Owners of private pools want the floor, the walls and the waterline cleaned without standing there with a pole. They need a corded robotic pool cleaner that scrubs, sucks up the dirt, filters the water and finds its way over the whole pool, including the rounded cove at the foot of the walls and the drain covers.

One person carries it to the pool with one hand, lowers it in, lifts it out and empties it. Emptying needs no tools, and the machine stays on its feet meanwhile. Children and swimmers may touch it. It lives in chlorinated or salted water of 10 to 35 °C and dries in full sun. Parts that wear must be replaceable.

The poolside supply and the floating cable exist already and are not part of this job. Owners will pull on that cable, whatever the manual says. This is a middle-priced product: cost matters, but not before tightness.

| Target or limit | Value |
|---|---|
| Volume | 20,000 a year |
| Supply at the robot | 24 V DC, 180 W |
| Cable | two cores, 8 mm outside |
| Space, in any position of its moving parts | 500 x 500 x 500 mm |
| Mass, dry, without cable | 10 kg at most |
| Tightness | IP68, 3 m deep |
| Surfaces | floor, walls, waterline |
| Obstacles on the floor | 15 mm high |
| Travel | 10 m/min or more |
| Water through the filter | 15 m³/h or more |
| Debris held | 1 litre or more |
| Pull on the cable | 100 N, connection unharmed |
| Openings near moving blades | 6 mm at most |

# The design

## What the pool asks

Three metres of water press with 1000 × 9.81 × 3 = 29 kPa. The supply gives 180 / 24 = 7.5 A for everything. Travel of 10 m/min is 0.17 m/s.

The wall is the hard case. A robot of 8 to 10 kg can't be pressed on a wall by a few newtons unless it nearly floats. I aim for about 0.3 kg of weight in the water, and let the filter pump's jet do the pressing.

## Choosing the layout

| Question | Chosen | Alternative | Why the alternative loses |
|---|---|---|---|
| Propulsion | driven rollers, with the jet straight up | jets that push | the same few newtons would have to press and push |
| Steering | one motor a side | one motor for both | it can't turn on the spot |
| Filter | two baskets, lifted out of the top | a bag in the belly | the owner must turn over 8.5 kg |
| Brush drive | crank on the pump shaft | its own motor | a further motor and driver, with about 1 A left |
| Dry space | one box for motors and board | a housing for each motor | the same shaft exits, plus glands between the housings |

The pump stands in the middle. The gear motors lie end to end across the robot: each is 86 long behind a face at 120 from the middle, so 34 - 29 = 5 mm remain to the 58 mm pump motor. The baskets fill the space fore and aft, narrow between box and rollers and wider above the rollers.

## Foam on the flat, tracks on the cove

Four 90 mm PVA foam rollers carry the robot and scrub. Their axles are 300 apart. The tracks' lugs reach 30 + 4 + 4 = 38 mm from the axle, so they run 7 mm above a flat floor and bite only on coves and edges. The skids, the lowest fixed pieces of the belly, clear the floor by 17 mm.

Each motor gives 2 N m at 63 rpm. A 22-tooth pulley and a 33-tooth ring make that 42 rpm: π × 0.09 × 42 / 60 = 0.198 m/s. After losses 2.8 N m remain, or 2.8 / 0.045 = 62 N at the foam. In the water the rollers slip long before that.

A jam is the structure's load case. At 5.5 N m the belt pulls 5.5 / 0.0263 = 209 N, 26 mm beyond the middle of the 608 bearing. That bends the 8 mm shaft with about 107 MPa, before belt tension and torsion, which must be added to the sum before release. The motor drivers limit the current.

The rollers turn in wet plastic bushes on fixed stainless axles. A fork holds each axle in its middle and a bracket at each end. Tube, hubs, wheel and cap are snapped or screwed, never bonded, so worn pieces can be changed.

## Holding the wall

A 72 mm propeller with 56 mm pitch turns at 2,800 rpm in a 76 mm duct. Without slip it would move 41 m³/h; I allow about half, 22 m³/h, of which some 19 cross the filters. The jet then presses with 1000 × 0.0061 × 1.4 = 8.5 N, before the loss at the hood's bars. Against 3 N of weight the foam needs a friction of 0.35, and more with the cable's drag.

Foam in body and handle gives the lift and keeps the robot upright as it sinks. The price is paid on the wall: buoyancy acts about 22 mm further out than the weight. That tips the trailing end off with roughly 80 N × 0.022 m - 3 N × 0.1 m = 1.5 N m, while the jet holds it with 8.5 × 0.15 = 1.3 N m. Suction under the belly helps but isn't counted. This is the first thing to test; less foam in the handle is the remedy. As the sum already falls short, that foam must move into the body before the test, which keeps the weight at 3 N; how much, and whether the robot still sinks upright, has to be worked out. At the waterline the end that rises out loses its lift, so the rollers must hold more than 3 N there; that sum is still to be done.

## Four shaft exits from a dry box

Two drive shafts and both ends of the pump shaft leave the box. Each exit has two pressure seals in a reamed 22 mm bore, which also centres the motor. A 2 mm gasket, squeezed to 1.6, closes the lid under 14 screws. Gear motors and board hang on blind bosses. The pump motor hangs from a stainless flange whose upper side stands in the water and takes its heat away.

Below the box, a crank pin of 1 mm throw shakes the brush 2 mm at 2,800 / 60 = 47 Hz.

The pump draws 4.5 A, the tracks 1.8, the light and the electronics about 0.2: 6.5 A. Peaks would pass 9 A, so a limiter holds the total at 7.2 A by shortening the pump's pulses.

## Emptying it standing

Water enters two slots of 25 × 116 mm at about 0.9 m/s, lifts a flap, drops its dirt in a basket and passes a pleated cartridge. A hood shuts the suction room. Ribs under its vault stand as bars, about 5 mm apart, in the gap between hood and motor box. Together the two cartridges hold nearly 0.14 m² of cloth.

Each lid swings up 90° and clicks open. The filter comes out by a grip on its cover. The shut lid presses it on its seal through a sponge pad, and a sprung latch holds the lid. The handle swings 45° between stops.

## Materials and tools for 20,000 a year

At this volume moulds pay for nearly every shape. Walls get 1° of draft, ribs 0.6°, and shut-offs in the tool 4°.

| Pieces | Material | Process |
|---|---|---|
| Chassis, body, covers, lids, handle, baskets, wheels | ASA, for sun and water | injection moulding |
| Motor box, its lid, propeller | PP-GF30, stiff in water | injection moulding; seal bores reamed |
| Roller tubes, hubs | ABS | injection moulding |
| Latches, guide wheels, idlers, skids, brush carrier, cable clamp | acetal, for sliding and snapping | injection moulding |
| Pivot pins | PVDF, against chlorine | injection moulding |
| Windows | PC | injection moulding |
| Tracks | TPU | moulded endless |
| Brush, strain relief | TPE | injection moulding |
| Roller sleeves | PVA foam | sawn from tube |
| Floats | closed-cell foam | foamed in a shut mould |
| Axles | stainless 316 | sawn, turned, ground |
| Pump flange | stainless 316 | metal injection moulding, reamed |
| Motor pulleys | stainless | sintered |
| Gasket, flaps, sponge seals | EPDM, silicone | die cutting |

Motors, bearings, bushes, shaft seals, belts, sockets, plugs, light strip and A4 screws are bought.

## Cable, assembly and service

The cable passes a slotted strain relief and a clamp whose ribs bite 0.8 mm into its jacket, then ends in a sealed plug on the box. Beside the clamp, two feet tie the bridge to the box, so that a pull doesn't open a gap at the plug. The light's lead runs down one arm and through the hollow pivot pin.

The motor box is built and leak-tested first, with its leads plugged in before the motors go in. It is screwed into the chassis; brush and bottom plate follow from below. Axles, belts and brackets come next, and the tracks are stretched on. Body, hood, side covers, bridge, handle, filters, lids and top cover close the robot. In service the box stays shut.

## Check against the brief

| Target | Verdict |
|---|---|
| 24 V, 180 W | 6.5 of 7.5 A in normal running; the limiter at 7.2 A is to be tested |
| 500 mm cube | met: 390 long, about 403 while a lid swings up, 437 wide, about 452 high with the handle upright |
| 10 kg | met by estimate: motor unit 3.1, chassis and covers 2.3, running gear 1.7, the rest 1.4; 8.5 kg |
| IP68, 3 m | to be tested; the box's ribs see about 20 MPa |
| Floor, whole pool covered | to be tested; one motor a side and a gyroscope steer it |
| Walls, waterline | missed by the hand count: the jet holds 1.3 of 1.5 N m, and less once the hood's bars slow it; how much foam must go from the handle into the body has to be worked out, as has the lift lost at the waterline, and both then tested |
| 15 mm obstacles | belly clears 17 mm, less what the foam gives under load; that and climbing to be tested |
| 10 m/min | met: 11.9 on the foam; only 15 lugs × 13.4 mm × 42 rpm = 8.4 while the tracks carry the robot over an edge, but with a fifth of the way on them the mean is still 5 / (1 / 8.4 + 4 / 11.9) = 11.0 |
| 15 m³/h | to be tested with the hood's bars, which take about a fifth of the gap beside the motor box; 19 estimated with clean filters, without the bars' loss |
| 1 litre | met: about 1.5 in both baskets together |
| Two-core cable, 8 mm | met: 8.2 mm bore in the strain relief, two-pole plug |
| 100 N on the cable | to be tested |
| 6 mm openings | met: about 5 mm in the outlet guard and, with a filter out, between the hood's bars, without which a gap of 10 to 12 mm would lead to the propeller; the supply must be off all the same |
| One hand, no tools | met by layout; lifting the robot out full of water is to be tested |
| Chlorine, salt, 10 to 35 °C, sun | to be tested; the latch springs are of 304, which can pit in salted water, and must become 316; the shut box's heat at 35 °C is to be calculated |
| Touch by children and swimmers | open: whether tracks, rollers or intake slots can catch fingers or hair must be settled, and guards added if so |
| Worn parts replaceable | met by layout: wheels, foam and brush are screwed, snapped or pressed on, tracks and belts lie round their wheels, cartridges slide out, and shaft seals come out from outside; motors change with the whole box |
| 20,000 a year, cost | processes suit the volume; not costed yet, which must be done before release |

Other weak spots: four shaft exits depend on lip seals; acetal ages in strong chlorine, so latches, guide wheels, idlers, bushes, the brush carrier and the cable clamp need a soak test, and the pivot pins, from which the whole robot hangs, are therefore of PVDF, which withstands chlorine but costs more; and full filters raise the suction, for which ribs prop the chassis floor on the motor box.

I haven't yet put the shifted foam and the latch springs of 316 into the model that follows. I hold back its release until they're there.

design.py (build123d, millimetres) builds the pieces and their assembly, and ends with product, the parts list, where each made piece names the folder of its shop programs. Its other words: bodies: what moves as one, the first standing still; joins: how the copies of a body hold; joints: a tree, each at 0 in the pose drawn; stops: copies that meet at the end of a range; loops: pins that close a linkage; couples: gears, screws, belts and cables; followers: pushed along until they touch; rolls: how it runs on the floor; springs: their two ends; cables: drawn only; order: each copy with the way it comes from, and how far; show: about six seconds of the product at work; along: threaded on before the wire is fixed; limbs: a latch, tab or flap that bends as part of its piece; yearly: how many are made in a year; spec: the ratings, loads, sizes and flows of such a product; drives: what moves each axis. Part 1 of 4:

FILE: design.py
"""Corded, tracked pool-cleaning robot with foam rollers, two top-loaded filters and a float handle.

x is the way of travel, y runs across, z is up. Shells are built where they stand (the +x or +y copy of a pair);
the other copy is the same piece turned half round. Round pieces are built about their own z axis.
"""

import functools
import math

from build123d import *


WALL = 2.5  # of the moulded shells
DRAFT = 1  # degrees, on walls
FINE_DRAFT = 0.6  # degrees, on ribs and in bores
SHUT_OFF = 4  # degrees, where a mould's steel shuts on steel
INSIDE_R, ROOT_R = 1.3, 0.8  # inside corners between walls, and at the roots of ribs and bosses
SEAM = 0.4  # gap between neighbouring shells
PILOT, CLEAR, BOSS, WELL = 2.8, 3.9, 7, 7.4  # for the 3.5 mm thread-forming screws: core hole, clearance hole, boss, room for the head
SCREW_L, BODY_SCREW_L, SINK_D = 13, 16, 7.4
COLLAR_D, COLLAR_H, FLAP_T = 5.2, 0.8, 1  # a flap's screw is drawn down on a collar, not on the silicone
REAM_STOCK = 0.5  # on the diameter

# Running gear
AXLE_X, AXLE_Z = 150, 45
AXLE_D, AXLE_END, AXLE_SEAT, M5_L = 9.8, 205, 211, 16  # the seat is that of its screw's head
ROLLER_D, SLEEVE_Y = 90, (10.5, 137.5)
TUBE_D, TUBE_BORE, TUBE_Y, TUBE_RIBS = 51, 47.2, (6.5, 143.5), 8
HUB_D, HUB_T, HUB_SPIGOT, HUB_KEYS, KEY_W, KEY_L = 61, 3, 12, 8, 2.4, 7
PEG_R, PEG_D = 16, 7.5  # the wheel's three driving pegs
TIE_R, TIE_D, TIE_SEAT = 14.5, 7.4, 1.7  # between them three screws pass hub and wheel into posts of the cap, which stand in seats of the wheel's floor
HOOK_R, HOOK_T, HOOK_W, HOOK_L, HOOK_BARB = 23.1, 1.8, 8, 14, 0.8  # a hub's two snap arms: outer face, root, length to the barb
BUSH_BORE, BUSH_D, BUSH_L, BUSH_FLANGE, BUSH_T, BUSH_PRESS = 10, 12, 10, 18, 1, 0.1
WHEEL_Y, STEP_Y, CAP_Y, CAP_D, FLANGE_W = 146.5, 158, 184, 68, 3
WHEEL_R, DRUM_R, WHEEL_TEETH, WEB_T = 30, 26, 15, 1.4
TRACK_Y, TRACK_T, TRACK_TEETH, LUG_H, LUG_END, COG_H, COG_Y = (158.5, 183.5), 4, 60, 4, 5, 3.6, (159.8, 170.5)
TRACK_BITE = 1.5  # the free track lies so far inside its wheels: it is 1.2 % short, and pulls 50 N when stretched on
GUIDE_R, GUIDE_Y = 15, (172, 185)
STUB_D, STUB_ROOT, STUB_CORE = 10, 12, 6  # the guide wheels turn on stubs of the chassis
LOWER_GUIDE = (49, AXLE_Z - WHEEL_R + GUIDE_R)
UPPER_GUIDE = (58, 75)
BELT_PITCH, BELT_TEETH, BELT_Y, PULLEY_TEETH = 5, 90, (148.2, 157.2), 22  # HTD 5M
BELT_LAND, BELT_TOOTH, BELT_BACK = 0.57, 2.06, 1.17  # of an HTD 5M belt: pitch line to land, land to tip, pitch line to back
RING_TEETH = 33  # on the rear wheels
BARE_TEETH, BARE_DEPTH = 21, 3.5  # of the ring on the front wheels
MOTOR_Z = 78.7
IDLER, IDLER_D, IDLER_Y = (36, 51.3), 28, (147.4, 157.8)  # on the belt's back, in the middle of its setting
TENSIONER_D, THROW, TENSIONER_Y, SERRATIONS = 20, 3.5, (145, 164), 24  # a sixth of a turn either way takes up or gives 1.5 mm of belt
TENSIONER_AT = (IDLER[0] + THROW, IDLER[1])
BRACKET = [(92, 76, 20), (AXLE_X + 12, AXLE_Z + 11, 10), (AXLE_X + 12, AXLE_Z - 12, 10)]  # half its outline, in x and z
BRACKET_Y, BRACKET_POSTS = (188.4, 199), [(-84, 63), (0, 48), (84, 63)]
POST_D, POST_BORE, POST_Y, POST_SEAT = 18, 13.5, 166, 156  # a post's tube, its end, and the screw boss in it
POST_SLOT = 0.8  # the middle post locates the bracket along x; the outer ones are slotted by so much
SUPPORT_T, SUPPORT_R = 3.4, 12

# Chassis and underside
PLATE_X, PLATE_Z, PLATE_WELL = 90.4, 21, 3.7
CHASSIS_X, CHASSIS_Y, CHASSIS_TOP, FLOOR_Z = 94.3, 144.5, 104, 36  # outside
EAR = [(88, 23.5), (112, 23.5, 3), (114, 45, 30), (111, 54, 6), (88, 74.5)]  # the side walls' ends, in x and z
COVER_POST, COVER_Y = (105, AXLE_Z), 207  # on the bracket
SKID_AT, SKID_Z = (97.3, 138.7), 17
WALL_BOSS = (75, 34)
BODY_SCREW, BODY_PILOT_Z = (86, 148.5), 90.5  # the robot is carried on these four screws
PLATE_SCREW, INTAKE_SCREW = (81.5, 11), (41, -66)
INTAKE, INTAKE_T = (58, 83, -124, -8), 1.8
DRAIN_AT, DRAIN_D, DRAIN_HOLE, BODY_DRAIN = (33, 70), 38, 9.5, (140, 90)
CHANNEL_X, CHANNEL_Y, CHANNEL_Z = 14, 126, 28
BRUSH_Y, BRUSH_TIP = 121, -0.5  # the thin blades bend against the floor
STROKE, CARRIER_X, SHUTTER = 1, 11, (22, 16)  # the brush's stroke each way, across its blades; its carrier, and the slide in the carrier's middle

# Body: quarter outlines in plan at three heights, and the line where the white body meets the slate shells
BODY_ROWS = {88: [(0, 175), (50, 172.5), (86, 166), (114, 156.5), (129, 149.5), (143, 138.5), (150, 122), (153.5, 68), (154.5, 0)],
             135: [(0, 182), (50, 180), (88, 175.5), (119, 168.5), (137, 163), (155, 151.5), (162.5, 132), (165.5, 70), (166.5, 0)],
             190: [(0, 186.5), (50, 185), (88, 180.5), (120, 174), (140, 169), (159, 156), (167, 134), (170, 70), (171, 0)]}
BODY_RIM = [(0, 159.5, 200), (42, 152.5, 10), (61, 185, 3), (92, 170.5, 150), (125, 154.5, 150), (150, 140, 80), (166.5, 130), (220, 130)]
BODY_LIP = [(0, 92), (120, 94.5, 300), (165, 103.5), (220, 103.5)]  # lower edge of the noses, in y and z
BODY_RECESS = [(0, 176), (50, 173.5), (86.5, 168), (115, 160), (130.5, 153.5), (146, 140.5), (151.5, 122), (154, 68), (154.5, 0)]  # behind that edge
SKIRT = [(0, 186.5), (50, 185.5), (88, 181), (120, 172.5), (139, 165), (156, 152.5), (163.5, 132), (166, 70), (167, 0)]  # the slate skirts stand upright
DOME = [(0, 251, 31), (35, 246, 30.5), (70, 230, 26), (105, 206.5, 16.5), (140, 178, 7), (175, 147, 0.5)]  # x, crown, fall at y = 180
DOME_EDGE, WINDOW_T = 4, 3.2
LID_REAR = [(53.3, 127), (86.5, 166)]  # the lid's rear edge in plan
LID_SEAM = [(86.3, 205), (87.8, 184, 30), (94, 168)]  # and in the skirt, in x and z; it leans 4 degrees for the mould's shut-off
WINDOW = [(151.5, 60, 300), (148.5, 151, 16), (86, 165.5), (40, 172)]
LID_POCKET = [*WINDOW[:2], (102, 161.8), (102, 165.6), *WINDOW[2:]]  # the window's seat, with a notch beside each corner
WINDOW_OPENING = [(141, 60, 200), (136, 142, 8), (96, 153, 10), (74, 120, 10)]
HINGE, HINGE_BAR, LID_SWING = (39.5, 239.8), 5, 90  # under the top cover
NECK_Y, NECK_T, NECK_R, NECK_HEAD, HORN = (40.6, 49, 57.4), 4.3, (14, 23.7), 3.5, (25.1, 6.4)  # each hinge's three goosenecks and their horns
CHEEK_Y, SILL_Z = (44.8, 53.2), 216.5
DETENT_X, DETENT_Y, DETENT_TOP = (12, 38), (56, 61), 216.2  # a tongue in the bridge's floor, whose ridge clicks in behind the open lid's horn
CATCH_X, CATCH_Z, CATCH_W, HOOK_REACH = 149, 145, 16, 4.3  # the lid's catch, and the latch's hook over it
LATCH_W, LATCH_Z, LATCH_SWING, LATCH_DISH = 97, (113, 128.8), 5, 0.8
LATCH_PIVOT, LATCH_PIN_D, LATCH_LEG, LATCH_PLATE, HOOK_PLAY = (146, 102), 4, (39.8, 41, 45), (114.3, 116.7), 0.3  # the leg's y: plate, shoulder, pin's end
LATCH_RIB_X, LATCH_RIB_Y, LATCH_RIB_Z = (142.6, 152.4), 11.5, (107.5, 108.5)  # ribs under the plate, and their lower edges across and along
KEEPER_Z, KEEPER_T, KEEPER_SCREW = 117.8, 3, (138, 48)
SPRING_X, SPRING_SEAT, SPRING_D, SPRING_WIRE, SPRING_FREE = 133.5, 97, 8, 0.7, 22
TOWER = [(0, 242, 90), (41, 230.5, 22), (68, 203)]
TOWER_Y, LEDGE_Z, SLOT_X, SLOT_Z, SLOT_DEEP = (128.4, 175), 203.5, 39, (211, 229), 156
SLOT_BACK, SLOT_PAD, SLOT_SCREW = 163, 12, 27  # the pad behind the pin, and the screws beside it
TOP_X, TOP_Y, TOP_Z, TOP_FALL, TOP_SEAM, VENT_X = 51.8, 128, 252, 11, 61, (45.5, 48.3)
TOP_SCREW, TOP_SEAT = (22, 92), 234
BRIDGE_Z, BRIDGE_END, BRIDGE_POST, BRIDGE_FOOT = 211, 144.5, (26, 135), 180
ANCHOR_POST, ANCHOR_FOOT = (11, 82), 194  # two more feet tie the bridge to the motor box beside the cable's clamp
BRIDGE_X = HINGE[0] + HORN[1] + WALL  # the open lid's horns meet its sills
RELIEF_Y, RELIEF_TILT, RELIEF_H, CABLE_D = 66, 5, 43, 8
PLUG_HOLE, CLAMP_Z, CLAMP_H, CLAMP_T, CLAMP_FOOT, CLAMP_SCREW = 21.8, 225, 14, 4, 16.5, (7.5, 9)
CLAMP_BORE, CLAMP_BITE, CLAMP_RIBS = 7.8, 6.4, (3, 7, 11)

# Side cover: half outlines in x and z from its face inward, over the top to the nose and back along the bottom
SIDE_ROWS = {218.5: [(0, 68), (60, 68), (105, 67), (143, 65), (157, 62), (162, 54), (158, 41), (143, 33.5), (100, 33), (0, 33)],
             216.5: [(0, 84), (62, 83.5), (108, 81), (149, 76), (166, 69.5), (171, 57), (165, 41), (146, 31), (100, 32), (0, 32.4)],
             213: [(0, 96), (64, 95), (110, 92), (154, 85), (172.5, 76), (177, 60), (170, 40.5), (148, 28.8), (100, 30.6), (0, 31.2)],
             207.5: [(0, 107), (66, 106.5), (111, 103), (157, 93), (177, 82), (181, 62), (172.5, 40), (149, 27), (100, 28.8), (0, 29.5)],
             200: [(0, 120), (67, 118), (112, 112.5), (159, 98.5), (179.5, 85.5), (183.5, 63), (174.5, 39.5), (150, 25.5), (100, 27), (0, 27.6)],
             192: [(0, 135), (67, 128), (112, 117), (160, 101), (180.5, 87), (184.5, 63.5), (175.5, 39), (150, 24.7), (100, 26), (0, 26.6)],
             184: [(0, 151), (67, 136), (112, 119.5), (160.5, 102), (181, 87.7), (185, 63.5), (176, 38.5), (150, 24.2), (100, 25.4), (0, 26)]}
SIDE_RIM_Y, SIDE_ROOF = 188, [(190, 188.5), (178, 185), (151, 147)]  # where its rim ends, and its roof's edge in plan
SCOOP_X, SCOOP_Y, SCOOP_Z, GRIP_ARCH = (67, 100), (186.3, 208), 108.5, (62, 130)  # the hand recess: at its back wall and at its mouth
CAP_EDGE = [(114, 130), (106.5, 91, 5), (113.5, 84, 5), (107.5, 56.5, 5), (97, 50.5, 5), (88.3, 12), (200, 12), (200, 130)]
CAP_RIM, CAP_T = [(213, -40), (189, 180)], 2  # its rim lies in a slanted plane, in y and z
CAP_SNAPS, CAP_OPENING = [(119.5, 68, 1), (169.5, 71, 1), (165, 46, -1)], (6.5, 9)  # x, z, and whether the barb points up or down
SNAP_Y, SNAP_EDGE, BARB = 203, -CAP_OPENING[1] / 2, 0.8  # the ledge that a cap's barb catches

# Handle, in its own frame: the origin in the middle of its pivot axis, z along its arms
PIVOT_Z, LEAN = 220, 22.5
ARM_R, ARM_W, ARM_Y, ARM_SEAM = 16, 17, 175.6, 187
HEAD = [(0, 232, 200), (32.5, 230.5, 12), (47, 199, 10), (34, 172, 90), (17, 153, 3), (ARM_W, 20, 200)]
HANDLE_SEAM = [(186, -30), (187.5, 40, 900), (184, 111, 600), (179, 152, 60), (168, 175, 100), (157, 199, 50), (151, 240)]  # in y and z
ARM_CROWN = {-25: 198.5, 20: 200, 70: 199.5, 116: 196.5, 160: 191, 200: 184.5, 240: 178}  # z: y of the arm cover's flat
CROWN_X, CROWN_SLOPE, CROWN_TOP = 8, 0.58, [(186.5, 188), (161, 232)]
GRIP = [(0, 226, 40), (11, 225, 6), (17, 208.5, 5), (7, 195.5, 4), (0, 195, 30)]
GRIP_Y, LIGHT_Y, LIGHT_Z = 88, 82, (200, 205)
GRIP_BLEND = [(84, 0), (86, 0.4), (88, 1.4), (90, 2.8), (92, 3.6)]  # y, and how far it stands out
HEAD_SCREW, HEAD_SCREW_Y, ARM_SCREW = (32.5, 203), 112, (173.4, 88)  # the arm's screw in y and z
PIN_D, PIN_BORE, PIN_END, PIN_TAPER = 12, 7, 138.5, 1.4  # the light's plug passes the bore; the taper is in degrees
PIN_BARB, PIN_CATCH, PIN_SLIT = (12.5, 7), 142, (2, 154)  # two barbs behind the bridge's end wall: diameter and width, their y, the slit's width and root
PIN_KEY, PIN_HEAD = (4, 11), (6, 10.5)  # the corners of its key, in x, and its head
FLOAT_Y = (104, 149)
TRIM_X, TRIM_Y, TRIM_TOP = 79, (145.3, 132), 190  # the body's floats: beside the hood and over its deck

# Motor unit
BOX_X, BOX_Y, BOX_Z, BOX_WALL, BOX_R = 35, 121, (54, 162), 3, 1.6  # inside, at the mouth; the radius of its inside corners
FLANGE_X, FLANGE_Y, FLANGE_T, BOX_LID_T = 48, 127.5, 3.5, 3.5
BOX_SCREWS = [(side * x, y) for side in (-1, 1) for x, y in ((24, -130.5), (44, -100), (44, -50), (44, 0), (44, 50), (44, 100), (24, 130.5))]
BOX_FOOT = (40, 132.5)
GASKET_W, GASKET_T, GASKET_GROOVE, GASKET_OUT = 3, 2, (4.6, 1.6), 2.7
BOX_RIBS, BOX_RIB_X = (-75, -25, 25, 75), 45.5
LID_RIBS, LID_RIB_X, LID_RIB_H = (20, 52, 88), BOX_X + 3, 6.5  # under the box's lid; the chassis' floor has a rib under each
RING_T, RING_FITTED, M4_L = 1, 0.8, 12  # bonded seals under the screw heads, flat rubber rings under the sockets
SHAFT_D, SHAFT_FLAT, SHAFT_PLAY, FLAT_RAMP, LEAD_IN = 8, 7, 0.1, 2, 0.8
BEARING_SLIP = 0.02  # a gear motor's shaft is 8 f7: its 608 bearing slides on, and no pressing force passes the gearing
SEAL_D, SEAL_W, BEARING_W, SPIGOT_H = 22, 7, 7, 3.5  # one reamed bore takes a motor's spigot, the 608 bearing and the seals
GEAR_D, GEAR_L, GEAR_FACE, GEAR_SHAFT, GLAND_Y = 42, 86, 120, 38, 145.5
EAR_SCREW, EAR_Z, EAR_T = (30, 116.5), 82, 3  # a gear motor's two ears lie under ledges in the box's corners
PUMP_D, PUMP_L, PUMP_PCD, PUMP_TAIL = 58, 94, 38, 7
PUMP_FLANGE, PUMP_FLANGE_T, PUMP_FLANGE_SCREW, ROOF_HOLE, O_RING = (31, 28.5), 2.5, (26, 24), 48, (52, 2)
PROPELLER_Z, PROPELLER_D, PROPELLER_PITCH, BLADES, BLADE_ARC = 197, 72, 56, 3, 90
CRANK_D, CRANK_Z, ROLLER_BEARING = 5, (37, 42), 16  # the pump shaft's lower end, and the 625 bearing on it
PULLEY_Y, PROPELLER_HUB = 146.3, 20
SOCKETS, TURRET_R, TURRET_Z = {"Cable": (RELIEF_Y, 16, 40), "Light": (98, 5, 30)}, 18, 181  # y, thread, and the height of its plug
BOARD, BOARD_Y, BOARD_Z, BOARD_HOLE = (60, 78, 1.6), 69, 150, (25, 34)
BOARD_PLUGS = {"supply": (-11, -31), "pump": (11, -31), "right motor": (24.5, 17), "left motor": (-24.5, 17), "light": (24.5, -5)}  # their middles on the board

# Hood and filters
HOOD_X, HOOD_Y, DECK_Z, VAULT_X, VAULT_Y, VAULT_Z = 125.3, 143.7, 148, 48.8, 127.4, 184.5
GUARD_Z, GUARD_TOP, GUARD_RINGS = 246.8, TOP_Z + 1.2, (32, 25.4, 18.8, 12.2)
DUCT_D, BELL_R, DUCT_TOP = 76, 5.5, GUARD_Z - 1  # the gap takes the stub of the hood's gate
HOOD_BARS = {DUCT_D / 2 + 1: range(4), BOX_X + 2.6: range(4, 18), 28.5: range(18, 20)}  # x of their inner edges: which bars, counted from the middle outward
BAR_PITCH, BAR_T, BAR_Z = 6.25, 1.8, 155  # the motor box's ribs stand midway between two bars
SEAL_T, SEAL_WEB, BASKET_FOOT, BASKET_WALL, BASKET_FLANGE, BASKET_R = 4, 3, 41.4, 2, 2.6, 3.2
BASKET_TOP = DECK_Z + BASKET_WALL
BASKET_ROWS = {BASKET_FOOT: (54, 89.5, 124.5), BASKET_TOP: (52.6, 122.3, 125.9)}  # z: inner and outer x, half width
BASKET_STEP = [(90.3, 107, 1.2), (122, 128, 4.5)]  # in its outer wall: x, z and radius
CLIP_X, CLIP_Z, COVER_GRIP, COVER_RIB_X = (87, 107), 165, (99, 117, -40, 40), 103  # the clips stand off the basket's middle, so its cover fits one way only
PAD, PAD_AT = (14, 56, 6), Pos(108, 0, 194.8) * Rot(0, 36.5, 0)  # on the grip; the shut lid squeezes it by 2
THROAT, THROAT_Z, FLAP_SCREWS = (66, 84, -112, -12), 55, [(61.5, y) for y in (-100, -62, -24)]
INLET = (THROAT[0] - 4, *THROAT[1:])  # in the chassis' floor
MESH_Y, MESH_W, MESH_Z = (-88.5, -29.5, 29.5, 88.5), 54, (65, 139.5)  # the windows that the cartridge covers
CARTRIDGE_Z, CARTRIDGE_Y, CARTRIDGE_T = (61, 143.6), 120, 12.5
PLEATS, PLEAT_H, PLEAT_FLATS, CLOTH_T = 39, 10.5, (0.8, 0.35), 0.5


def tan(degrees):
    return math.tan(math.radians(degrees))


def mirrored(half):
    """A half outline and its mirror image in the first coordinate, as one run of points."""
    return [*half, *[(-p[0], *p[1:]) for p in half[::-1] if p[0]]]


def flipped(half):
    """A half outline and its mirror image in the second coordinate."""
    return [*half, *[(p[0], -p[1], *p[2:]) for p in half[::-1] if p[1]]]


def corners(x, y):
    return [(x, y), (-x, y), (-x, -y), (x, -y)]


def diagonal(x, y):
    return [(x, y), (-x, -y)]


def oblong(u0, u1, v0, v1, r=0):
    return [(u0, v0, r), (u1, v0, r), (u1, v1, r), (u0, v1, r)]


def place(axis, u, v, w):
    """The point at w along the axis; u and v are the two other coordinates in the order x, y, z."""
    return Vector({"x": (w, u, v), "y": (u, w, v), "z": (u, v, w)}[axis])


def outline(points, axis="z", at=0, inset=0):
    """A closed wire square to the axis, through corners (u, v) or (u, v, radius), drawn in by inset."""
    spots = [Vector(p[0], p[1]) for p in points]
    hand = math.copysign(1, sum(a.cross(b).Z for a, b in zip(spots, spots[1:] + spots[:1])))
    runs = []
    for k, p in enumerate(points):
        before, after = (spots[k] - spots[k - 1]).normalized(), (spots[(k + 1) % len(spots)] - spots[k]).normalized()
        turn = math.atan2(before.cross(after).Z, before.dot(after))
        inward = Vector(0, 0, hand).cross(before + after).normalized()
        corner, convex = spots[k] + inward * (inset / math.cos(turn / 2)), math.copysign(1, turn * hand)
        if len(p) > 2 and p[2] and abs(turn) > 1e-4:
            radius = max(p[2] - convex * inset, 0.3)
            reach, sag = radius * abs(math.tan(turn / 2)), radius * (1 / math.cos(turn / 2) - 1)
            runs.append([corner - before * reach, corner + inward * (convex * sag), corner + after * reach])
        else:
            runs.append([corner])
    runs, edges = [[place(axis, q.X, q.Y, at) for q in run] for run in runs], []
    for run, following in zip(runs, runs[1:] + runs[:1]):
        if len(run) == 3:
            edges.append(Edge.make_three_point_arc(*run))
        edges.append(Edge.make_line(run[-1], following[0]))
    return Wire(edges)


def prism(points, axis, start, end, draft=0, inset=0):
    """An outline extruded along the axis from start to end, narrowing by the draft (widening if that is negative)."""
    first = outline(points, axis, start, inset)
    if not draft:
        return Solid.extrude(Face(first), place(axis, 0, 0, end - start))
    return Solid.make_loft([first, outline(points, axis, end, inset + abs(end - start) * tan(draft))], ruled=True)


def waisted(points, low, high, middle=AXLE_Z):
    """An upright form that narrows both ways from its middle."""
    return Solid.make_loft([outline(points, "z", z, abs(z - middle) * tan(FINE_DRAFT)) for z in (low, middle, high)], ruled=True)


def fin(points, axis, at, thick=2):
    """An upright rib with this side view, square to the x or the y axis; it thins upward."""
    low, high = (way(p[1] for p in points) for way in (min, max))
    band = (-300, 300, at - thick / 2, at + thick / 2) if axis == "y" else (at - thick / 2, at + thick / 2, -300, 300)
    return common(prism(points, axis, at - thick, at + thick), prism(oblong(*band), "z", low, high, FINE_DRAFT))


def post(at, axis, start, end, d, draft=0):
    """A round boss or hole of diameter d at start, narrowing by the draft toward end."""
    plane, length = Plane(place(axis, *at, start), z_dir=place(axis, 0, 0, end - start)), abs(end - start)
    return Solid.make_cone(d / 2, d / 2 - length * tan(draft), length, plane) if draft else Solid.make_cylinder(d / 2, length, plane)


def brick(x0, x1, y0, y1, z0, z1):
    return Solid.make_box(abs(x1 - x0), abs(y1 - y0), abs(z1 - z0), Plane((min(x0, x1), min(y0, y1), min(z0, z1))))


def both_ways(*solids):
    """Solids and their copies turned half round the upright axis."""
    return [*solids, *[s.rotate(Axis.Z, 180) for s in solids]]


def both_sides(*solids):
    """Solids and their mirror images across the middle."""
    return [*solids, *[s.mirror(Plane.XZ) for s in solids]]


def drawn_in(half, inset):
    """The points of an open, clockwise run, moved inward square to it; its ends move along the axes."""
    out = []
    for k, (u, v) in enumerate(half):
        before, after = (Vector(*half[j]) for j in (max(k - 1, 0), min(k + 1, len(half) - 1)))
        here = Vector(u, v)
        way = (here - before).normalized() + (after - here).normalized() if 0 < k < len(half) - 1 else Vector(0, -1) if u else Vector(1 if k == 0 else -1, 0)
        way = way.normalized()
        out.append((u + way.Y * inset, v - way.X * inset))
    return out


def chords(points):
    steps = [math.dist(a, b) for a, b in zip(points, points[1:])]
    return [sum(steps[:k]) for k in range(len(points))]


def plan_wire(quarter, z, inset):
    """A smooth closed outline in plan through a quarter's points."""
    whole = lambda q: [*q, *[(x, -y) for x, y in q[-2::-1]]]
    half, steps = whole(drawn_in(quarter, inset)), chords(whole(SKIRT))
    return Wire([Edge.make_spline([Vector(s * x, s * y, z) for x, y in half], [Vector(s, 0, 0), Vector(-s, 0, 0)], parameters=steps, scale=False) for s in (1, -1)])


def common(a, b):
    """What two solids share, as one shape."""
    return Part(a.intersect(b).solids())


def rounded_end(solid, axis, end, radius):
    """A solid with the edges round its first (0) or last (-1) face along the axis rounded."""
    return solid.fillet(radius, solid.faces().sort_by(axis)[end].edges())


def bends(part, where):
    """The edges whose middles lie where that test holds, each with the sine of its bend: positive outside, negative inside."""
    sides = {}
    for face in part.faces():
        for edge in face.edges():
            sides.setdefault(edge, []).append(face)
    found = [(edge, faces) for edge, faces in sides.items() if len(faces) == 2 and where(edge @ 0.5)]
    return [(edge, a.normal_at(edge @ 0.5).cross(b.normal_at(edge @ 0.5)).dot(edge % 0.5)) for edge, (a, b) in found]


def inside_corners(part, where):
    return [edge for edge, bend in bends(part, where) if bend < -0.5]


def rounded_room(room, where):
    """The room in a shell, with its sharp corners rounded."""
    return room.fillet(INSIDE_R, [edge for edge, bend in bends(room, where) if bend > 0.55])


def near(a, b):
    return abs(a - b) < 0.05


# The skin. Each form takes an inset: 0 gives the outside, a wall's thickness the room inside.


@functools.cache
def body_form(inset):
    return Solid.make_loft([plan_wire(quarter, z, inset) for z, quarter in BODY_ROWS.items()])


@functools.cache
def dome(inset):
    """All that lies under the vault of lids, windows and shoulders."""
    rows, sections = [*[(-x, z, fall) for x, z, fall in DOME[:0:-1]], *DOME], []
    for k, (x, z, fall) in enumerate(rows):
        a, b = rows[max(k - 1, 0)], rows[min(k + 1, len(rows) - 1)]
        slope, edge_slope = (b[1] - a[1]) / (b[0] - a[0]), (b[1] - b[2] - a[1] + a[2]) / (b[0] - a[0])
        top, edge = z - inset * math.hypot(1, slope), z - fall * (200 / 180) ** 2 - inset * math.hypot(1, edge_slope, fall / 90)
        vault = Edge.make_bezier((x, -200, edge), (x, 0, 2 * top - edge), (x, 200, edge))
        sections.append(Wire([vault, *Wire.make_polygon([(x, 200, edge), (x, 200, 80), (x, -200, 80), (x, -200, edge)], close=False).edges()]))
    return Solid.make_loft(sections)


def lid_edge_z(y):
    """Height of the vault at the lids' rear edges."""
    return 239.3 - 29 * (y / 180) ** 2


@functools.cache
def crown(inset):
    """The slate top: the skirt under the vault, with a rounded edge."""
    with BuildPart() as top:
        add(Solid.make_loft([plan_wire(SKIRT, z, inset + (z - 150) * tan(FINE_DRAFT)) for z in (100, 260)], ruled=True))
        add(dome(inset), mode=Mode.INTERSECT)
        fillet([e for e in top.edges() if e.bounding_box().min.Z > 130], DOME_EDGE - inset)
    return top.part.solid()


def under_rim(lift):
    """All that lies under the line between the white body and the slate shells."""
    return prism(mirrored([*BODY_RIM, (220, 60)]), "y", -230, 230, inset=-lift)


def lid_zone(inset):
    """The lid's share of the top, in plan and in the skirt."""
    with BuildPart() as zone:
        add(prism(flipped([*LID_REAR, (LID_REAR[1][0] - 1, 220), (220, 220)]), "z", 100, 270, inset=inset))
        add(both_sides(prism([*LID_SEAM, (LID_SEAM[-1][0] + 8, 150), (70, 150), (70, LID_SEAM[0][1])], "y", LID_REAR[1][1] + 4, 225, inset=-inset)), mode=Mode.SUBTRACT)
    return zone.part


def window_zone(inset, plan=LID_POCKET):
    return prism(flipped(plan), "z", 150, 270, -FINE_DRAFT, inset)


def about_hinge(points):
    return [(HINGE[0] + p[0], HINGE[1] + p[1], *p[2:]) for p in points]


def neck_eye():
    """The room in a gooseneck, which passes round the top cover's edge."""
    start, end = NECK_Y[0] - 3, NECK_Y[-1] + 3
    arm = about_hinge([(-32, NECK_HEAD), (7.8, NECK_HEAD, NECK_HEAD), (-5, -10.8), (-5, -20), (-32, -20)])
    room = post(HINGE, "y", start, end, 2 * NECK_R[0], -FINE_DRAFT).fuse(brick(10, HINGE[0] + 9, start, end, HINGE[1] + 1, 270))
    return room.cut(prism(arm, "y", start, end, FINE_DRAFT))


def lid_hinge():
    """Three goosenecks on a bar."""
    (horn, drop), ends = HORN, (NECK_Y[0] - 2.8, NECK_Y[-1] + 2.8)
    neck = common(post(HINGE, "y", *ends, 2 * NECK_R[1]), brick(10, 52, *ends, 200, HINGE[1] + 2))
    head = prism(about_hinge([(-horn, -drop), (-horn - 0.2, 0), (-horn + 0.3, 6), (6, 6), (6, -drop)]), "y", *ends)
    blank = neck.fuse(head, prism([(47, 217.4), (47, 238), (72, 238), (71.5, 214, 3)], "y", *ends))
    slabs = [waisted(oblong(0, 80, y - NECK_T / 2, y + NECK_T / 2), 205, 250, HINGE[1]) for y in NECK_Y]
    return [*[common(blank, slab).cut(neck_eye()) for slab in slabs], post(HINGE, "y", NECK_Y[0], NECK_Y[-1], HINGE_BAR)]


def catch_room(out):
    """All that lies over the shoulder of the lid's catch."""
    room = prism(oblong(CATCH_X - 3.7, CATCH_X + 5, -CATCH_W / 2 - 0.5, CATCH_W / 2 + 0.5), "z", CATCH_Z - 0.1, 180, -SHUT_OFF, -out)
    return room.cut(brick(CATCH_X + 0.3 + out, 170, -20, 20, 140, 185))


def make_lid():
    """The slate frame, with a sunken ledge for the window."""
    ledge = WINDOW_T + 0.1
    with BuildPart() as lid:
        add(crown(0))
        add(crown(WALL).cut(window_zone(-WALL).cut(dome(ledge + WALL))), mode=Mode.SUBTRACT)
        add(lid_zone(0), mode=Mode.INTERSECT)
        add([under_rim(SEAM), prism(flipped(WINDOW_OPENING), "z", 100, 270)], mode=Mode.SUBTRACT)
        add(both_sides(*lid_hinge(), common(prism(oblong(69.5, 72.5, -1, NECK_Y[-1]), "z", 226, 215, DRAFT), dome(ledge + 1))))
        fillet(inside_corners(lid.part, lambda p: 69 < p.X < 73 and abs(p.Y) < NECK_Y[0] - NECK_T and p.Z > 218), ROOT_R)
        add(window_zone(0).cut(dome(ledge), brick(30, HINGE[0] + 6.5, -190, 190, 200, 280)), mode=Mode.SUBTRACT)
        # Catch, under a window in the ledge
        add(catch_room(0), mode=Mode.SUBTRACT)
        catch = [(CATCH_X + 0.25, 163), (CATCH_X, CATCH_Z), (CATCH_X - 3.5, CATCH_Z), (CATCH_X - 3.5, CATCH_Z - 0.8), (CATCH_X + 0.3, CATCH_Z - 5),
                 (CATCH_X + 2.2, CATCH_Z - 5), (CATCH_X + 2.8, 161)]
        add(common(prism(catch, "y", -12, 12), prism(oblong(140, 160, -CATCH_W / 2, CATCH_W / 2), "z", CATCH_Z - 6, 170, -SHUT_OFF)))
    return lid.part


def make_window():
    with BuildPart() as window:
        add(window_zone(0.3, WINDOW))
        add(prism(flipped([*LID_REAR, (LID_REAR[1][0] + 10, 178), (220, 178)]), "z", 90, 280), mode=Mode.INTERSECT)
        add(dome(0), mode=Mode.INTERSECT)
        add(dome(WINDOW_T), mode=Mode.SUBTRACT)
    return window.part


def slot_form(inset):
    """The long recess in which the handle's pin turns."""
    slot = prism(oblong(-SLOT_X, SLOT_X, *SLOT_Z, 8.5), "y", SLOT_DEEP + inset, 180, -FINE_DRAFT, inset)
    return slot.cut(prism(oblong(-SLOT_PAD, SLOT_PAD, 200, 240), "y", SLOT_BACK + inset, 150, -FINE_DRAFT, -inset))


@functools.cache
def shoulder_form(inset):
    with BuildPart() as form:
        add(crown(inset))
        add(brick(-110, 110, 100, 220, 110, 260), mode=Mode.INTERSECT)
        notch = mirrored([(36, LEDGE_Z, 6), (44, LEDGE_Z + 4.5, 6), (70, LEDGE_Z + 4.5), (70, 260)])
        add(prism(notch, "y", TOWER_Y[1] - inset - 1, 200, -DRAFT, -inset), mode=Mode.SUBTRACT)
        tower = prism(mirrored([*TOWER, (TOWER[-1][0], 190)]), "y", TOWER_Y[1] - inset, 100, -DRAFT, inset)
        add(tower)
    return form.part


def make_shoulder():
    """The slate side of the top, with the tower that carries the handle."""
    with BuildPart() as shoulder:
        add(shoulder_form(0))
        add([shoulder_form(WALL).cut(slot_form(-WALL)), common(slot_form(0), brick(-50, 50, 150, TOWER_Y[1] + 0.5, 200, 240))], mode=Mode.SUBTRACT)
        add([under_rim(SEAM), brick(-120, 120, 90, TOWER_Y[0], 100, 270), *both_ways(lid_zone(-SEAM - 0.2))], mode=Mode.SUBTRACT)
        fillet(inside_corners(shoulder.part, lambda p: p.Y > TOWER_Y[1] + 4 or near(p.Y, SLOT_DEEP)), INSIDE_R)
        behind = inside_corners(shoulder.part, lambda p: near(p.Y, TOWER_Y[1] - WALL) or p.Y < SLOT_DEEP - 1)
        creases = [edge for edge, bend in bends(shoulder.part, lambda p: p.Y < TOWER_Y[1] - WALL and p.Z > PIVOT_Z) if -0.5 < bend < -0.2]  # where the slot's wall meets the tower's
        fillet(behind + creases, ROOT_R)
        add(post((0, PIVOT_Z), "y", 155, 170, PIN_D + 0.6), mode=Mode.SUBTRACT)
        add([post((s * SLOT_SCREW, PIVOT_Z), "y", 150, 170, CLEAR) for s in (-1, 1)], mode=Mode.SUBTRACT)
    return shoulder.part


def top_z(y):
    return TOP_Z - TOP_FALL * (y / 125) ** 2


@functools.cache
def top_form(inset):
    """The white cover between the lids."""
    section = lambda y: mirrored([(0, top_z(y) + 0.8, 250), (41, top_z(y) - 2.3, 6), (TOP_X, lid_edge_z(y) + 1.5, 3), (TOP_X + 0.4, 205)])
    with BuildPart() as form:
        add(Solid.make_loft([outline(section(y), "y", y, inset) for y in (-135, -68, 0, 68, 135)]))
        add(prism(oblong(-70, 70, -TOP_Y, TOP_Y), "z", 215, 260, DRAFT, inset), mode=Mode.INTERSECT)
    return form.part


RELIEF_AT = Pos(0, RELIEF_Y, top_z(RELIEF_Y)) * Rot(-RELIEF_TILT, 0, 0)


def make_top_cover():
    with BuildPart() as cover:
        add(top_form(0))
        add([top_form(WALL), dome(0.8)], mode=Mode.SUBTRACT)
        add([post((0, 0), "z", GUARD_Z + WALL, end, DUCT_D + 7, 12) for end in (GUARD_Z, GUARD_TOP)])  # raised rim of the outlet
        add([post((0, 0), "z", GUARD_Z - 1, 260, DUCT_D - 0.6, -FINE_DRAFT), post((0, 0), "z", 230, GUARD_Z, DUCT_D + 6)], mode=Mode.SUBTRACT)
        with BuildSketch(Plane.XY.offset(GUARD_Z)):  # finger guard with slots of 5 mm
            for radius in GUARD_RINGS:
                Circle(radius + 0.8)
                Circle(radius - 0.8, mode=Mode.SUBTRACT)
            Circle(6.5)
            with PolarLocations((DUCT_D / 2 + 6) / 2, 8):
                Rectangle(DUCT_D / 2 - 4, 2)
        extrude(amount=GUARD_TOP - GUARD_Z, taper=DRAFT)
        add(post((0, 0), "z", GUARD_Z - 1, GUARD_TOP - WALL, 8.4, 2), mode=Mode.SUBTRACT)
        for y0, y1 in ((-120, -TOP_SEAM - 1.5), (1 - TOP_SEAM, TOP_SEAM - 1), (TOP_SEAM + 1.5, 120)):  # air vents
            add(both_ways(brick(*VENT_X, y0, y1, 215, 260)), mode=Mode.SUBTRACT)
        r = HINGE_BAR / 2 + 0.3
        ear = prism(about_hinge([(-2.1, r), (r, r, 1.5), (r + 0.1, -1.5), (r + 2.4, -1.5), (r + 2.6, 12), (-2.3, 12)]), "y", CHEEK_Y[0] - 3, CHEEK_Y[1] + 3)
        for y in CHEEK_Y:  # ears shut the lids' bars in their notches
            add(both_ways(*both_sides(common(common(ear, prism(oblong(30, 50, y - 1.4, y + 1.4), "z", 236, 255, -DRAFT)), top_form(1)))))
        add(both_sides(brick(-44, 44, TOP_SEAM, TOP_SEAM + 1, 235, 260).cut(top_form(0.5))), mode=Mode.SUBTRACT)
        add(post((0, RELIEF_Y), "z", 230, 260, PLUG_HOLE), mode=Mode.SUBTRACT)
        for at in corners(*TOP_SCREW):
            add(post(at, "z", TOP_SEAT, top_z(TOP_SCREW[1]) - 2.2, WELL + 3.6, -DRAFT))
            add([post(at, "z", TOP_SEAT + WALL, 260, WELL, -DRAFT), post(at, "z", TOP_SEAT - 1, 260, CLEAR)], mode=Mode.SUBTRACT)
    return cover.part


@functools.cache
def side_loft(inset):
    """The side cover's outside: from its flat face inward, and on over the track as a roof."""
    ys, steps = list(SIDE_ROWS), chords(SIDE_ROWS[200])

    def wire(half, y, grown=0):
        points = [Vector(x, y - inset * 0.8, z) for x, z in drawn_in(half, inset * 0.85 - grown)]
        top = [*[Vector(-p.X, p.Y, p.Z) for p in points[5:0:-1]], *points[:6]]
        bottom = [*points[5:], *[Vector(-p.X, p.Y, p.Z) for p in points[-2:4:-1]]]
        up, over, under = Vector(0, 0, 1), steps[:6], [s - steps[-1] for s in steps[5:]]
        return Wire([Edge.make_spline(top, [up, -up], parameters=[-s for s in over[:0:-1]] + over, scale=False),
                     Edge.make_spline(bottom, [-up, up], parameters=under + [-s for s in under[-2::-1]], scale=False)])

    face = Solid.make_loft([wire(half, y) for y, half in SIDE_ROWS.items()])
    roof = Solid.make_loft([wire(SIDE_ROWS[ys[-1]], ys[-1]), wire(SIDE_ROWS[ys[-1]], 135, 1.5)], ruled=True)
    skin = [f for s in (face, roof) for f in s.faces() if abs(f.center().Y - ys[-1] + inset * 0.8) > 0.01 or f.geom_type != GeomType.PLANE]
    return Solid(Shell(skin)).fix()


def behind_cap(shift):
    """All that lies inboard of a cap's rim."""
    return prism([*[(y + shift, z) for y, z in CAP_RIM], *[(150, z) for _, z in CAP_RIM[::-1]]], "x", -250, 250)


def cap_zone(inset):
    return prism(CAP_EDGE, "y", 190, 230, -DRAFT, inset).cut(behind_cap(inset))


def scoop_form(inset):
    section = lambda x, y, z: outline(mirrored([(x, z, 6), (x + 1, 170)]), "y", y, inset)
    flare = (SCOOP_X[1] - SCOOP_X[0]) / (SCOOP_Y[1] - SCOOP_Y[0])
    return Solid.make_loft([section(SCOOP_X[0] + 0.3 * inset * flare, SCOOP_Y[0] + inset, SCOOP_Z),
                            section(SCOOP_X[1] + 12 * flare, SCOOP_Y[1] + 12, SCOOP_Z - 0.7)], ruled=True)


@functools.cache
def side_form(inset):
    """With the hand recess and the seats of both caps."""
    seats = cap_zone(-inset).cut(side_loft(inset + CAP_T))
    return side_loft(inset).cut(seats, seats.mirror(Plane.YZ), scoop_form(-inset))


def side_trim(inset):
    """What the side cover leaves free: the body, the wheels and the open ends of its roof."""
    ends = prism([*SIDE_ROOF, (140, 120), (200, 120)], "z", 60, 120, inset=inset)
    return [body_form(-SEAM + inset), brick(-200, 200, 120, SIDE_RIM_Y - inset, 10, 80), ends, ends.mirror(Plane.YZ), brick(-200, 200, 120, 146, 10, 180)]


def snap_windows(half, low, high, start, end):
    """At each of a cap's snaps, widening from start to end; low and high are measured the way its barb points."""
    return [prism(oblong(x - half, x + half, z + way * low, z + way * high, 0.5), "y", start, end, -FINE_DRAFT) for x, z, way in CAP_SNAPS]


def make_side_cover():
    ends = lambda *solids: [*solids, *[s.mirror(Plane.YZ) for s in solids]]
    axle = (AXLE_X, AXLE_Z)
    with BuildPart() as cover:
        add(side_form(0))
        add([side_form(WALL), *side_trim(0)], mode=Mode.SUBTRACT)
        fillet(inside_corners(cover.part, lambda p: abs(p.X) < SCOOP_X[1] and p.Y > 195 and (p.Z > 100 or near(p.X, 0))), INSIDE_R)
        with BuildSketch(Plane.XZ.offset(-175)):  # finger opening in the recess
            with BuildLine():
                half, top = GRIP_ARCH
                Polyline((-half, SCOOP_Z + 7), (-half, SCOOP_Z + 0.5), (half, SCOOP_Z + 0.5), (half, SCOOP_Z + 7))
                ThreePointArc((half, SCOOP_Z + 7), (0, top), (-half, SCOOP_Z + 7))
            make_face()
        extrude(amount=-13, mode=Mode.SUBTRACT)
        # Screw wells that stand on the bracket, and the collars that the caps snap into
        inside = [post(axle, "y", AXLE_END + 3, 225, 14.6, -FINE_DRAFT), post(COVER_POST, "y", COVER_Y - 3, 225, 11.6, -FINE_DRAFT),
                  *snap_windows(4.8, SNAP_EDGE - 5, SNAP_EDGE + 1.9, SNAP_Y, 225)]
        add(ends(*[common(s, side_loft(CAP_T + 1)) for s in inside]))
        add(ends(post(axle, "y", 200, 225, 5.5), post(axle, "y", AXLE_SEAT, 225, 10.4, -DRAFT)), mode=Mode.SUBTRACT)
        add(ends(post(COVER_POST, "y", COVER_Y, 200, BOSS + 0.4, -8), post(COVER_POST, "y", 200, 225, CLEAR), post(COVER_POST, "y", COVER_Y + WALL, 225, WELL, -FINE_DRAFT)),
            mode=Mode.SUBTRACT)
        add(ends(*snap_windows(3.2, SNAP_EDGE - 3.3, SNAP_EDGE + 0.1, SNAP_Y - 1, 225), *snap_windows(CAP_OPENING[0] / 2, SNAP_EDGE + 2.8, -SNAP_EDGE, 225, SNAP_Y + 1)),
            mode=Mode.SUBTRACT)
    return cover.part


def cap_openings():
    return snap_windows(CAP_OPENING[0] / 2, SNAP_EDGE, -SNAP_EDGE, SNAP_Y - 0.1, 225)


def leg_width(x, z, out=0):
    """A cap's leg widens toward its root, as the steel that forms its barb does."""
    return prism(oblong(x - 2, x + 2, z - 9, z + 9), "y", SNAP_Y - 3, 226, -SHUT_OFF, -out)


def make_cap_right():
    tip = SNAP_Y - 3
    hook = [(tip, -1.4), (tip, -0.1), (SNAP_Y - 0.6, BARB), (225, BARB), (225, -2)]  # in y, and from the opening's edge
    with BuildPart() as cap:
        add(cap_zone(SEAM))
        add(side_loft(CAP_T - 0.1), mode=Mode.SUBTRACT)
        for x, z, way in CAP_SNAPS:  # a leg beside each opening; its barb catches behind the side cover's collar
            leg = prism([(y, z + way * (SNAP_EDGE + u)) for y, u in hook], "x", x - 5, x + 5)
            add(common(leg, leg_width(x, z)))
        add(cap_openings(), mode=Mode.SUBTRACT)
        add(side_loft(-0.3), mode=Mode.INTERSECT)
    return cap.part


def make_cap_left():
    with BuildPart() as cap:
        add(make_cap_right())
        mirror(about=Plane.YZ, mode=Mode.REPLACE)
    return cap.part


def arm_prism(start, end, draft, inset):
    """The outline of arm and float head, seen along the pivot axis."""
    points = mirrored([*HEAD, (ARM_R, -ARM_R, ARM_R - 0.1)])
    return prism(points, "y", start, end, draft, inset - abs(start - ARM_SEAM) * tan(draft))


def outside_seam(shift):
    """All that lies beyond the seam between handle and arm cover."""
    return prism([*[(p[0] + shift, *p[1:]) for p in HANDLE_SEAM], (230, 240), (230, -30)], "x", -70, 70)


@functools.cache
def handle_form(inset):
    """One side of the handle: arm, float head and half of the grip."""
    def opening(x, arm, head):
        points = [(50, -40), (ARM_Y + arm, -40), (ARM_Y + arm, 50, 600), (170 + arm, 148 + head, 42), (110 + head, 152.5 + head, 22), (GRIP_Y + 2 + head, 188, 50),
                  (GRIP_Y + head, 250), (50, 250)]
        return outline(points, "x", x, -inset)

    rows = [(7, 0.2, 0.3), (17, 5.5, 1), (55, 8, 3.5)]
    with BuildPart() as form:
        add(arm_prism(205, 70, DRAFT, inset))
        add(Solid.make_loft([*[opening(-x, a, h) for x, a, h in rows[::-1]], opening(0, 0, 0), *[opening(*r) for r in rows]], ruled=True), mode=Mode.SUBTRACT)
        add(prism(mirrored(GRIP), "y", GRIP_BLEND[0][0] + inset, 0, FINE_DRAFT if inset else 0, inset))
        add(Solid.make_loft([outline(mirrored(GRIP), "y", y + inset, inset - out) for y, out in GRIP_BLEND]))
    return form.part


def light_form(out, clear=0):
    """The light strip's section, on the grip's lower face."""
    face = lambda z: -GRIP[3][0] - (z - GRIP[3][1]) * (GRIP[2][0] - GRIP[3][0]) / (GRIP[2][1] - GRIP[3][1])
    z0, z1 = LIGHT_Z[0] - clear, LIGHT_Z[1] + clear
    return prism([(face(z0) + 1.4 + clear, z0), (face(z1) + 1.4 + clear, z1), (face(z1) - out, z1), (face(z0) - out, z0)], "y", -LIGHT_Y - clear, LIGHT_Y + clear)


def key_outline():
    """The pivot pin's key: at full lean, one pair of its slanting faces lies on the slot's roof and floor."""
    half = [(x, (SLOT_Z[1] - PIVOT_Z) / math.cos(math.radians(LEAN)) - x * tan(LEAN)) for x in PIN_KEY]
    return mirrored(flipped(half))


def make_handle():
    with BuildPart() as handle:
        add(handle_form(0))
        fillet(inside_corners(handle.part, lambda p: LIGHT_Y < p.Y < HEAD_SCREW_Y), INSIDE_R)
        add([rounded_room(handle_form(WALL).solid(), lambda p: LIGHT_Y < p.Y < 200 and p.Z > 0), outside_seam(0)], mode=Mode.SUBTRACT)
        for s in (-1, 1):
            at = (s * HEAD_SCREW[0], HEAD_SCREW[1])
            add(post(at, "y", HEAD_SCREW_Y, GRIP_Y + 4, BOSS, -FINE_DRAFT))
            add(post(at, "y", HEAD_SCREW_Y, GRIP_Y + 6, PILOT), mode=Mode.SUBTRACT)
        add(post((0, ARM_SCREW[1]), "y", ARM_SCREW[0] + 4, ARM_SCREW[0] + 1.5, SINK_D + 2, -DRAFT))
        add([post((0, ARM_SCREW[1]), "y", ARM_SCREW[0] - 0.5, ARM_SCREW[0] + 2.5, SINK_D + 1, 45), post((0, ARM_SCREW[1]), "y", 168, 182, CLEAR)], mode=Mode.SUBTRACT)
        add(prism(key_outline(), "y", 170, 184, inset=-0.3), mode=Mode.SUBTRACT)
        mirror(about=Plane.XZ)
        add(light_form(3, 0.1), mode=Mode.SUBTRACT)
        add(prism(oblong(LIGHT_Y - 14, LIGHT_Y - 1, *LIGHT_Z, 1), "x", -20, -4), mode=Mode.SUBTRACT)  # the limp strip is drawn out through this slot
    return handle.part


@functools.cache
def arm_cover_form(inset):
    flank = lambda y, z: outline(mirrored([(CROWN_X, y), (60, y - CROWN_SLOPE * (60 - CROWN_X)), (60, 120)]), "z", z, inset)
    (y0, z0), (y1, z1) = CROWN_TOP
    with BuildPart() as form:
        add(arm_prism(140, 210, FINE_DRAFT, inset))
        add(Solid.make_loft([flank(y, z) for z, y in ARM_CROWN.items()]), mode=Mode.INTERSECT)
        add(prism([(2 * y0 - y1, 2 * z0 - z1), (2 * y1 - y0, 2 * z1 - z0), (240, 280)], "x", -70, 70, inset=-inset), mode=Mode.SUBTRACT)
        tip = Solid.make_cone(CROWN_X + 20 / CROWN_SLOPE, CROWN_X - 3 / CROWN_SLOPE, 23, Plane((0, 179.9 - inset * 1.15, 0), x_dir=(0, 0, 1), z_dir=(0, 1, 0)))
        add(brick(-30, 30, 182, 210, -30, 0).cut(tip), mode=Mode.SUBTRACT)
    return form.part

def make_arm_cover():
    with BuildPart() as cover:
        add(arm_cover_form(0))
        add(rounded_room(arm_cover_form(WALL).solid(), lambda p: p.Y > FLOAT_Y[1] and p.Z > 0), mode=Mode.SUBTRACT)
        add(outside_seam(0.2), mode=Mode.INTERSECT)
        wells = [(s * HEAD_SCREW[0], HEAD_SCREW[1]) for s in (-1, 1)]
        inside = [post(at, "y", HEAD_SCREW_Y, 190, WELL + 3, -FINE_DRAFT) for at in wells]
        inside.append(post((0, ARM_SCREW[1]), "y", ARM_SCREW[0] + 4, 205, BOSS, -FINE_DRAFT))
        inside += [prism(oblong(x - 0.7, x + 0.7, -8.5, 8.5), "y", ARM_Y + 6.8, 205, -FINE_DRAFT) for x in (-5.2, 5.2)]  # they keep the pivot pin in
        add([s.cut(brick(-60, 60, 141, 230, -30, 260).cut(arm_cover_form(WALL / 2))) for s in inside])
        add([post(at, "y", HEAD_SCREW_Y + WALL, 200, WELL, -FINE_DRAFT) for at in wells] + [post(at, "y", 100, 120, CLEAR) for at in wells], mode=Mode.SUBTRACT)
        add(post((0, ARM_SCREW[1]), "y", 170, 192.5, PILOT), mode=Mode.SUBTRACT)
    return cover.part


def latch_notch():
    return prism(mirrored([(LATCH_W / 2 + 0.5, LATCH_Z[0] - 1, 8), (LATCH_W / 2 + 2.5, 140)]), "x", 156, 180)


LATCH_TAIL = SPRING_X - 4.5


def latch_pocket(out, top):
    """The room under the body's floor for a latch's leg and its pin, or that much round it."""
    (x, z), (_, shoulder, end), r = LATCH_PIVOT, LATCH_LEG, LATCH_PIN_D / 2 + 0.15
    return [prism(oblong(x - 4.3, x + 4.3, shoulder - 5, shoulder + 0.2, 1), "z", z - 4.2 - out, top, -FINE_DRAFT, -out),
            prism(oblong(x - r, x + r, shoulder - 2, end + 0.5, 0.5), "z", z - r - out, top, -FINE_DRAFT, -out)]


def under_lip(lift):
    return prism(mirrored([*BODY_LIP, (220, 60)]), "x", -230, 230, inset=-lift)


def make_body():
    """The white bowl over the chassis."""
    top = CHASSIS_TOP + WALL
    with BuildPart() as body:
        add(body_form(0))
        add(under_rim(0), mode=Mode.INTERSECT)
        add([rounded_end(body_form(WALL).cut(brick(-200, 200, -200, 200, 60, top)).solid(), Axis.Z, 0, INSIDE_R), under_lip(0)], mode=Mode.SUBTRACT)
        recess = Solid.make_loft([plan_wire(BODY_RECESS, z, (z - 86) * tan(DRAFT)) for z in (86, CHASSIS_TOP)], ruled=True)
        add(rounded_end(recess, Axis.Z, -1, INSIDE_R), mode=Mode.SUBTRACT)
        add(both_ways(latch_notch()), mode=Mode.SUBTRACT)
        # The floor's opening over the chassis, its screw and drain holes, and the tongues that shut the motor shafts' notches
        x, y = CHASSIS_X - 3, CHASSIS_Y - 3
        add(prism(mirrored(flipped([(46, BOX_Y + 5), (46, y, 2), (x, y, 2)])), "z", 95, 110), mode=Mode.SUBTRACT)
        add([post(at, "z", 100, 110, d) for spot, d in ((BODY_SCREW, CLEAR), (BODY_DRAIN, 10)) for at in corners(*spot)], mode=Mode.SUBTRACT)
        tongue = prism(oblong(-SEAL_BOSS / 2 - 0.2, SEAL_BOSS / 2 + 0.2, y + 0.1, y + 2.4), "z", CHASSIS_TOP + 1, MOTOR_Z + 7, FINE_DRAFT)
        add(both_ways(tongue.cut(post((0, MOTOR_Z), "y", y - 2, y + 5, SEAL_BOSS + 0.8))))
        fillet(inside_corners(body.part, lambda p: near(p.Z, CHASSIS_TOP) and near(p.X, 0)), INSIDE_R)
        # Ramps lead a basket's foot off the ledge into the chassis
        add(both_ways(*[fin([(x, top - 1), (x, top - 0.2), (x + 29, top + 18.5), (x + 30, top + 18.5), (x + 30.5, top - 1)], "y", at) for at in (-80, 0, 80)]))
        fillet(inside_corners(body.part, lambda p: near(p.Z, top) and x < abs(p.X) < HOOD_X), ROOT_R)
        # Posts for the bridge
        add([post(at, "z", BRIDGE_FOOT, top - 1, 8.8, -DRAFT) for at in corners(*BRIDGE_POST)])
        fillet(inside_corners(body.part, lambda p: near(p.Z, top) and abs(p.X) < 40), INSIDE_R)
        add([post(at, "z", BRIDGE_FOOT - 13, 100, 5.2, -DRAFT) for at in corners(*BRIDGE_POST)], mode=Mode.SUBTRACT)
        add([post(at, "z", BRIDGE_FOOT - 14, BRIDGE_FOOT, PILOT) for at in corners(*BRIDGE_POST)], mode=Mode.SUBTRACT)
        # Each latch's pockets, keeper bosses and spring well, whose rim ends its swing
        (px, pz), swing = LATCH_PIVOT, math.radians(LATCH_SWING)
        rim = pz + (LATCH_PLATE[0] - pz) * math.cos(swing) - (px - LATCH_TAIL) * math.sin(swing)
        add(both_ways(*both_sides(*latch_pocket(2.2, top - 1), post(KEEPER_SCREW, "z", KEEPER_Z, top - 1, BOSS, -DRAFT)),
                      post((SPRING_X, 0), "z", rim, top - 1, SPRING_D + 5, -DRAFT), post((SPRING_X, 0), "z", SPRING_SEAT - 2, top - 1, SPRING_D + 4.6, -DRAFT)))
        fillet(inside_corners(body.part, lambda p: abs(p.X) > HOOD_X and (near(p.Z, top) or abs(p.Y) < SPRING_D)), INSIDE_R)
        fillet(inside_corners(body.part, lambda p: abs(p.X) > HOOD_X and p.Z < top - 1), ROOT_R / 2)  # the pockets stand close to the wall
        holes = both_sides(*latch_pocket(0, top + 1), post((px, LATCH_LEG[1] - 2.5), "z", 90, pz, 3), post(KEEPER_SCREW, "z", top - 0.3, 125, PILOT))
        add(both_ways(*holes, post((SPRING_X, 0), "z", SPRING_SEAT, 125, SPRING_D + 0.6, -DRAFT)), mode=Mode.SUBTRACT)
    return body.part


# Chassis and underside


def chassis_room(inset):
    """The inside of the tub, over its floor."""
    return prism(oblong(-CHASSIS_X + 3.7, CHASSIS_X - 3.7, -CHASSIS_Y + 3.7, CHASSIS_Y - 3.7, 2), "z", FLOOR_Z + WALL + inset, CHASSIS_TOP + 30, -FINE_DRAFT, inset)


def ear_slots(grow, start):
    return [prism(oblong(x - 1.1, x + 1.1, 27, 33, 1), "y", start, CHASSIS_Y + 2, inset=-grow) for s in (-1, 1) for x in (s * 102.4, s * 106.2, s * 110)]


def serration(plane):
    """A ring of V ribs on the plane, by which a tensioner keeps its setting."""
    rib = prism([(-0.6, -0.15), (0.6, -0.15), (0, 0.45)], "x", 4.7, 6.2)
    return [plane * rib.rotate(Axis.Z, k * 360 / SERRATIONS) for k in range(SERRATIONS)]


def bracket_post(at, face):
    """A tube for the spigot of a bracket's leg, with a screw boss at its bottom."""
    (x, z), r = at, POST_BORE / 2
    slot = prism(oblong(x - r - POST_SLOT / 2, x + r + POST_SLOT / 2, z - r, z + r, r - 0.1), "y", POST_Y + 1, CHASSIS_Y, FINE_DRAFT)
    tube = post(at, "y", POST_Y, face, POST_D, -FINE_DRAFT).cut(slot if x else post(at, "y", POST_Y + 1, CHASSIS_Y, POST_BORE, FINE_DRAFT))
    return tube.fuse(post(at, "y", POST_SEAT, face, BOSS, -FINE_DRAFT))


def drain_mouths(grow, start):
    return [prism(oblong(-30, 30, 28, FLOOR_Z - 0.8, 2), "y", start, CHASSIS_Y + 2, -FINE_DRAFT, -grow)]
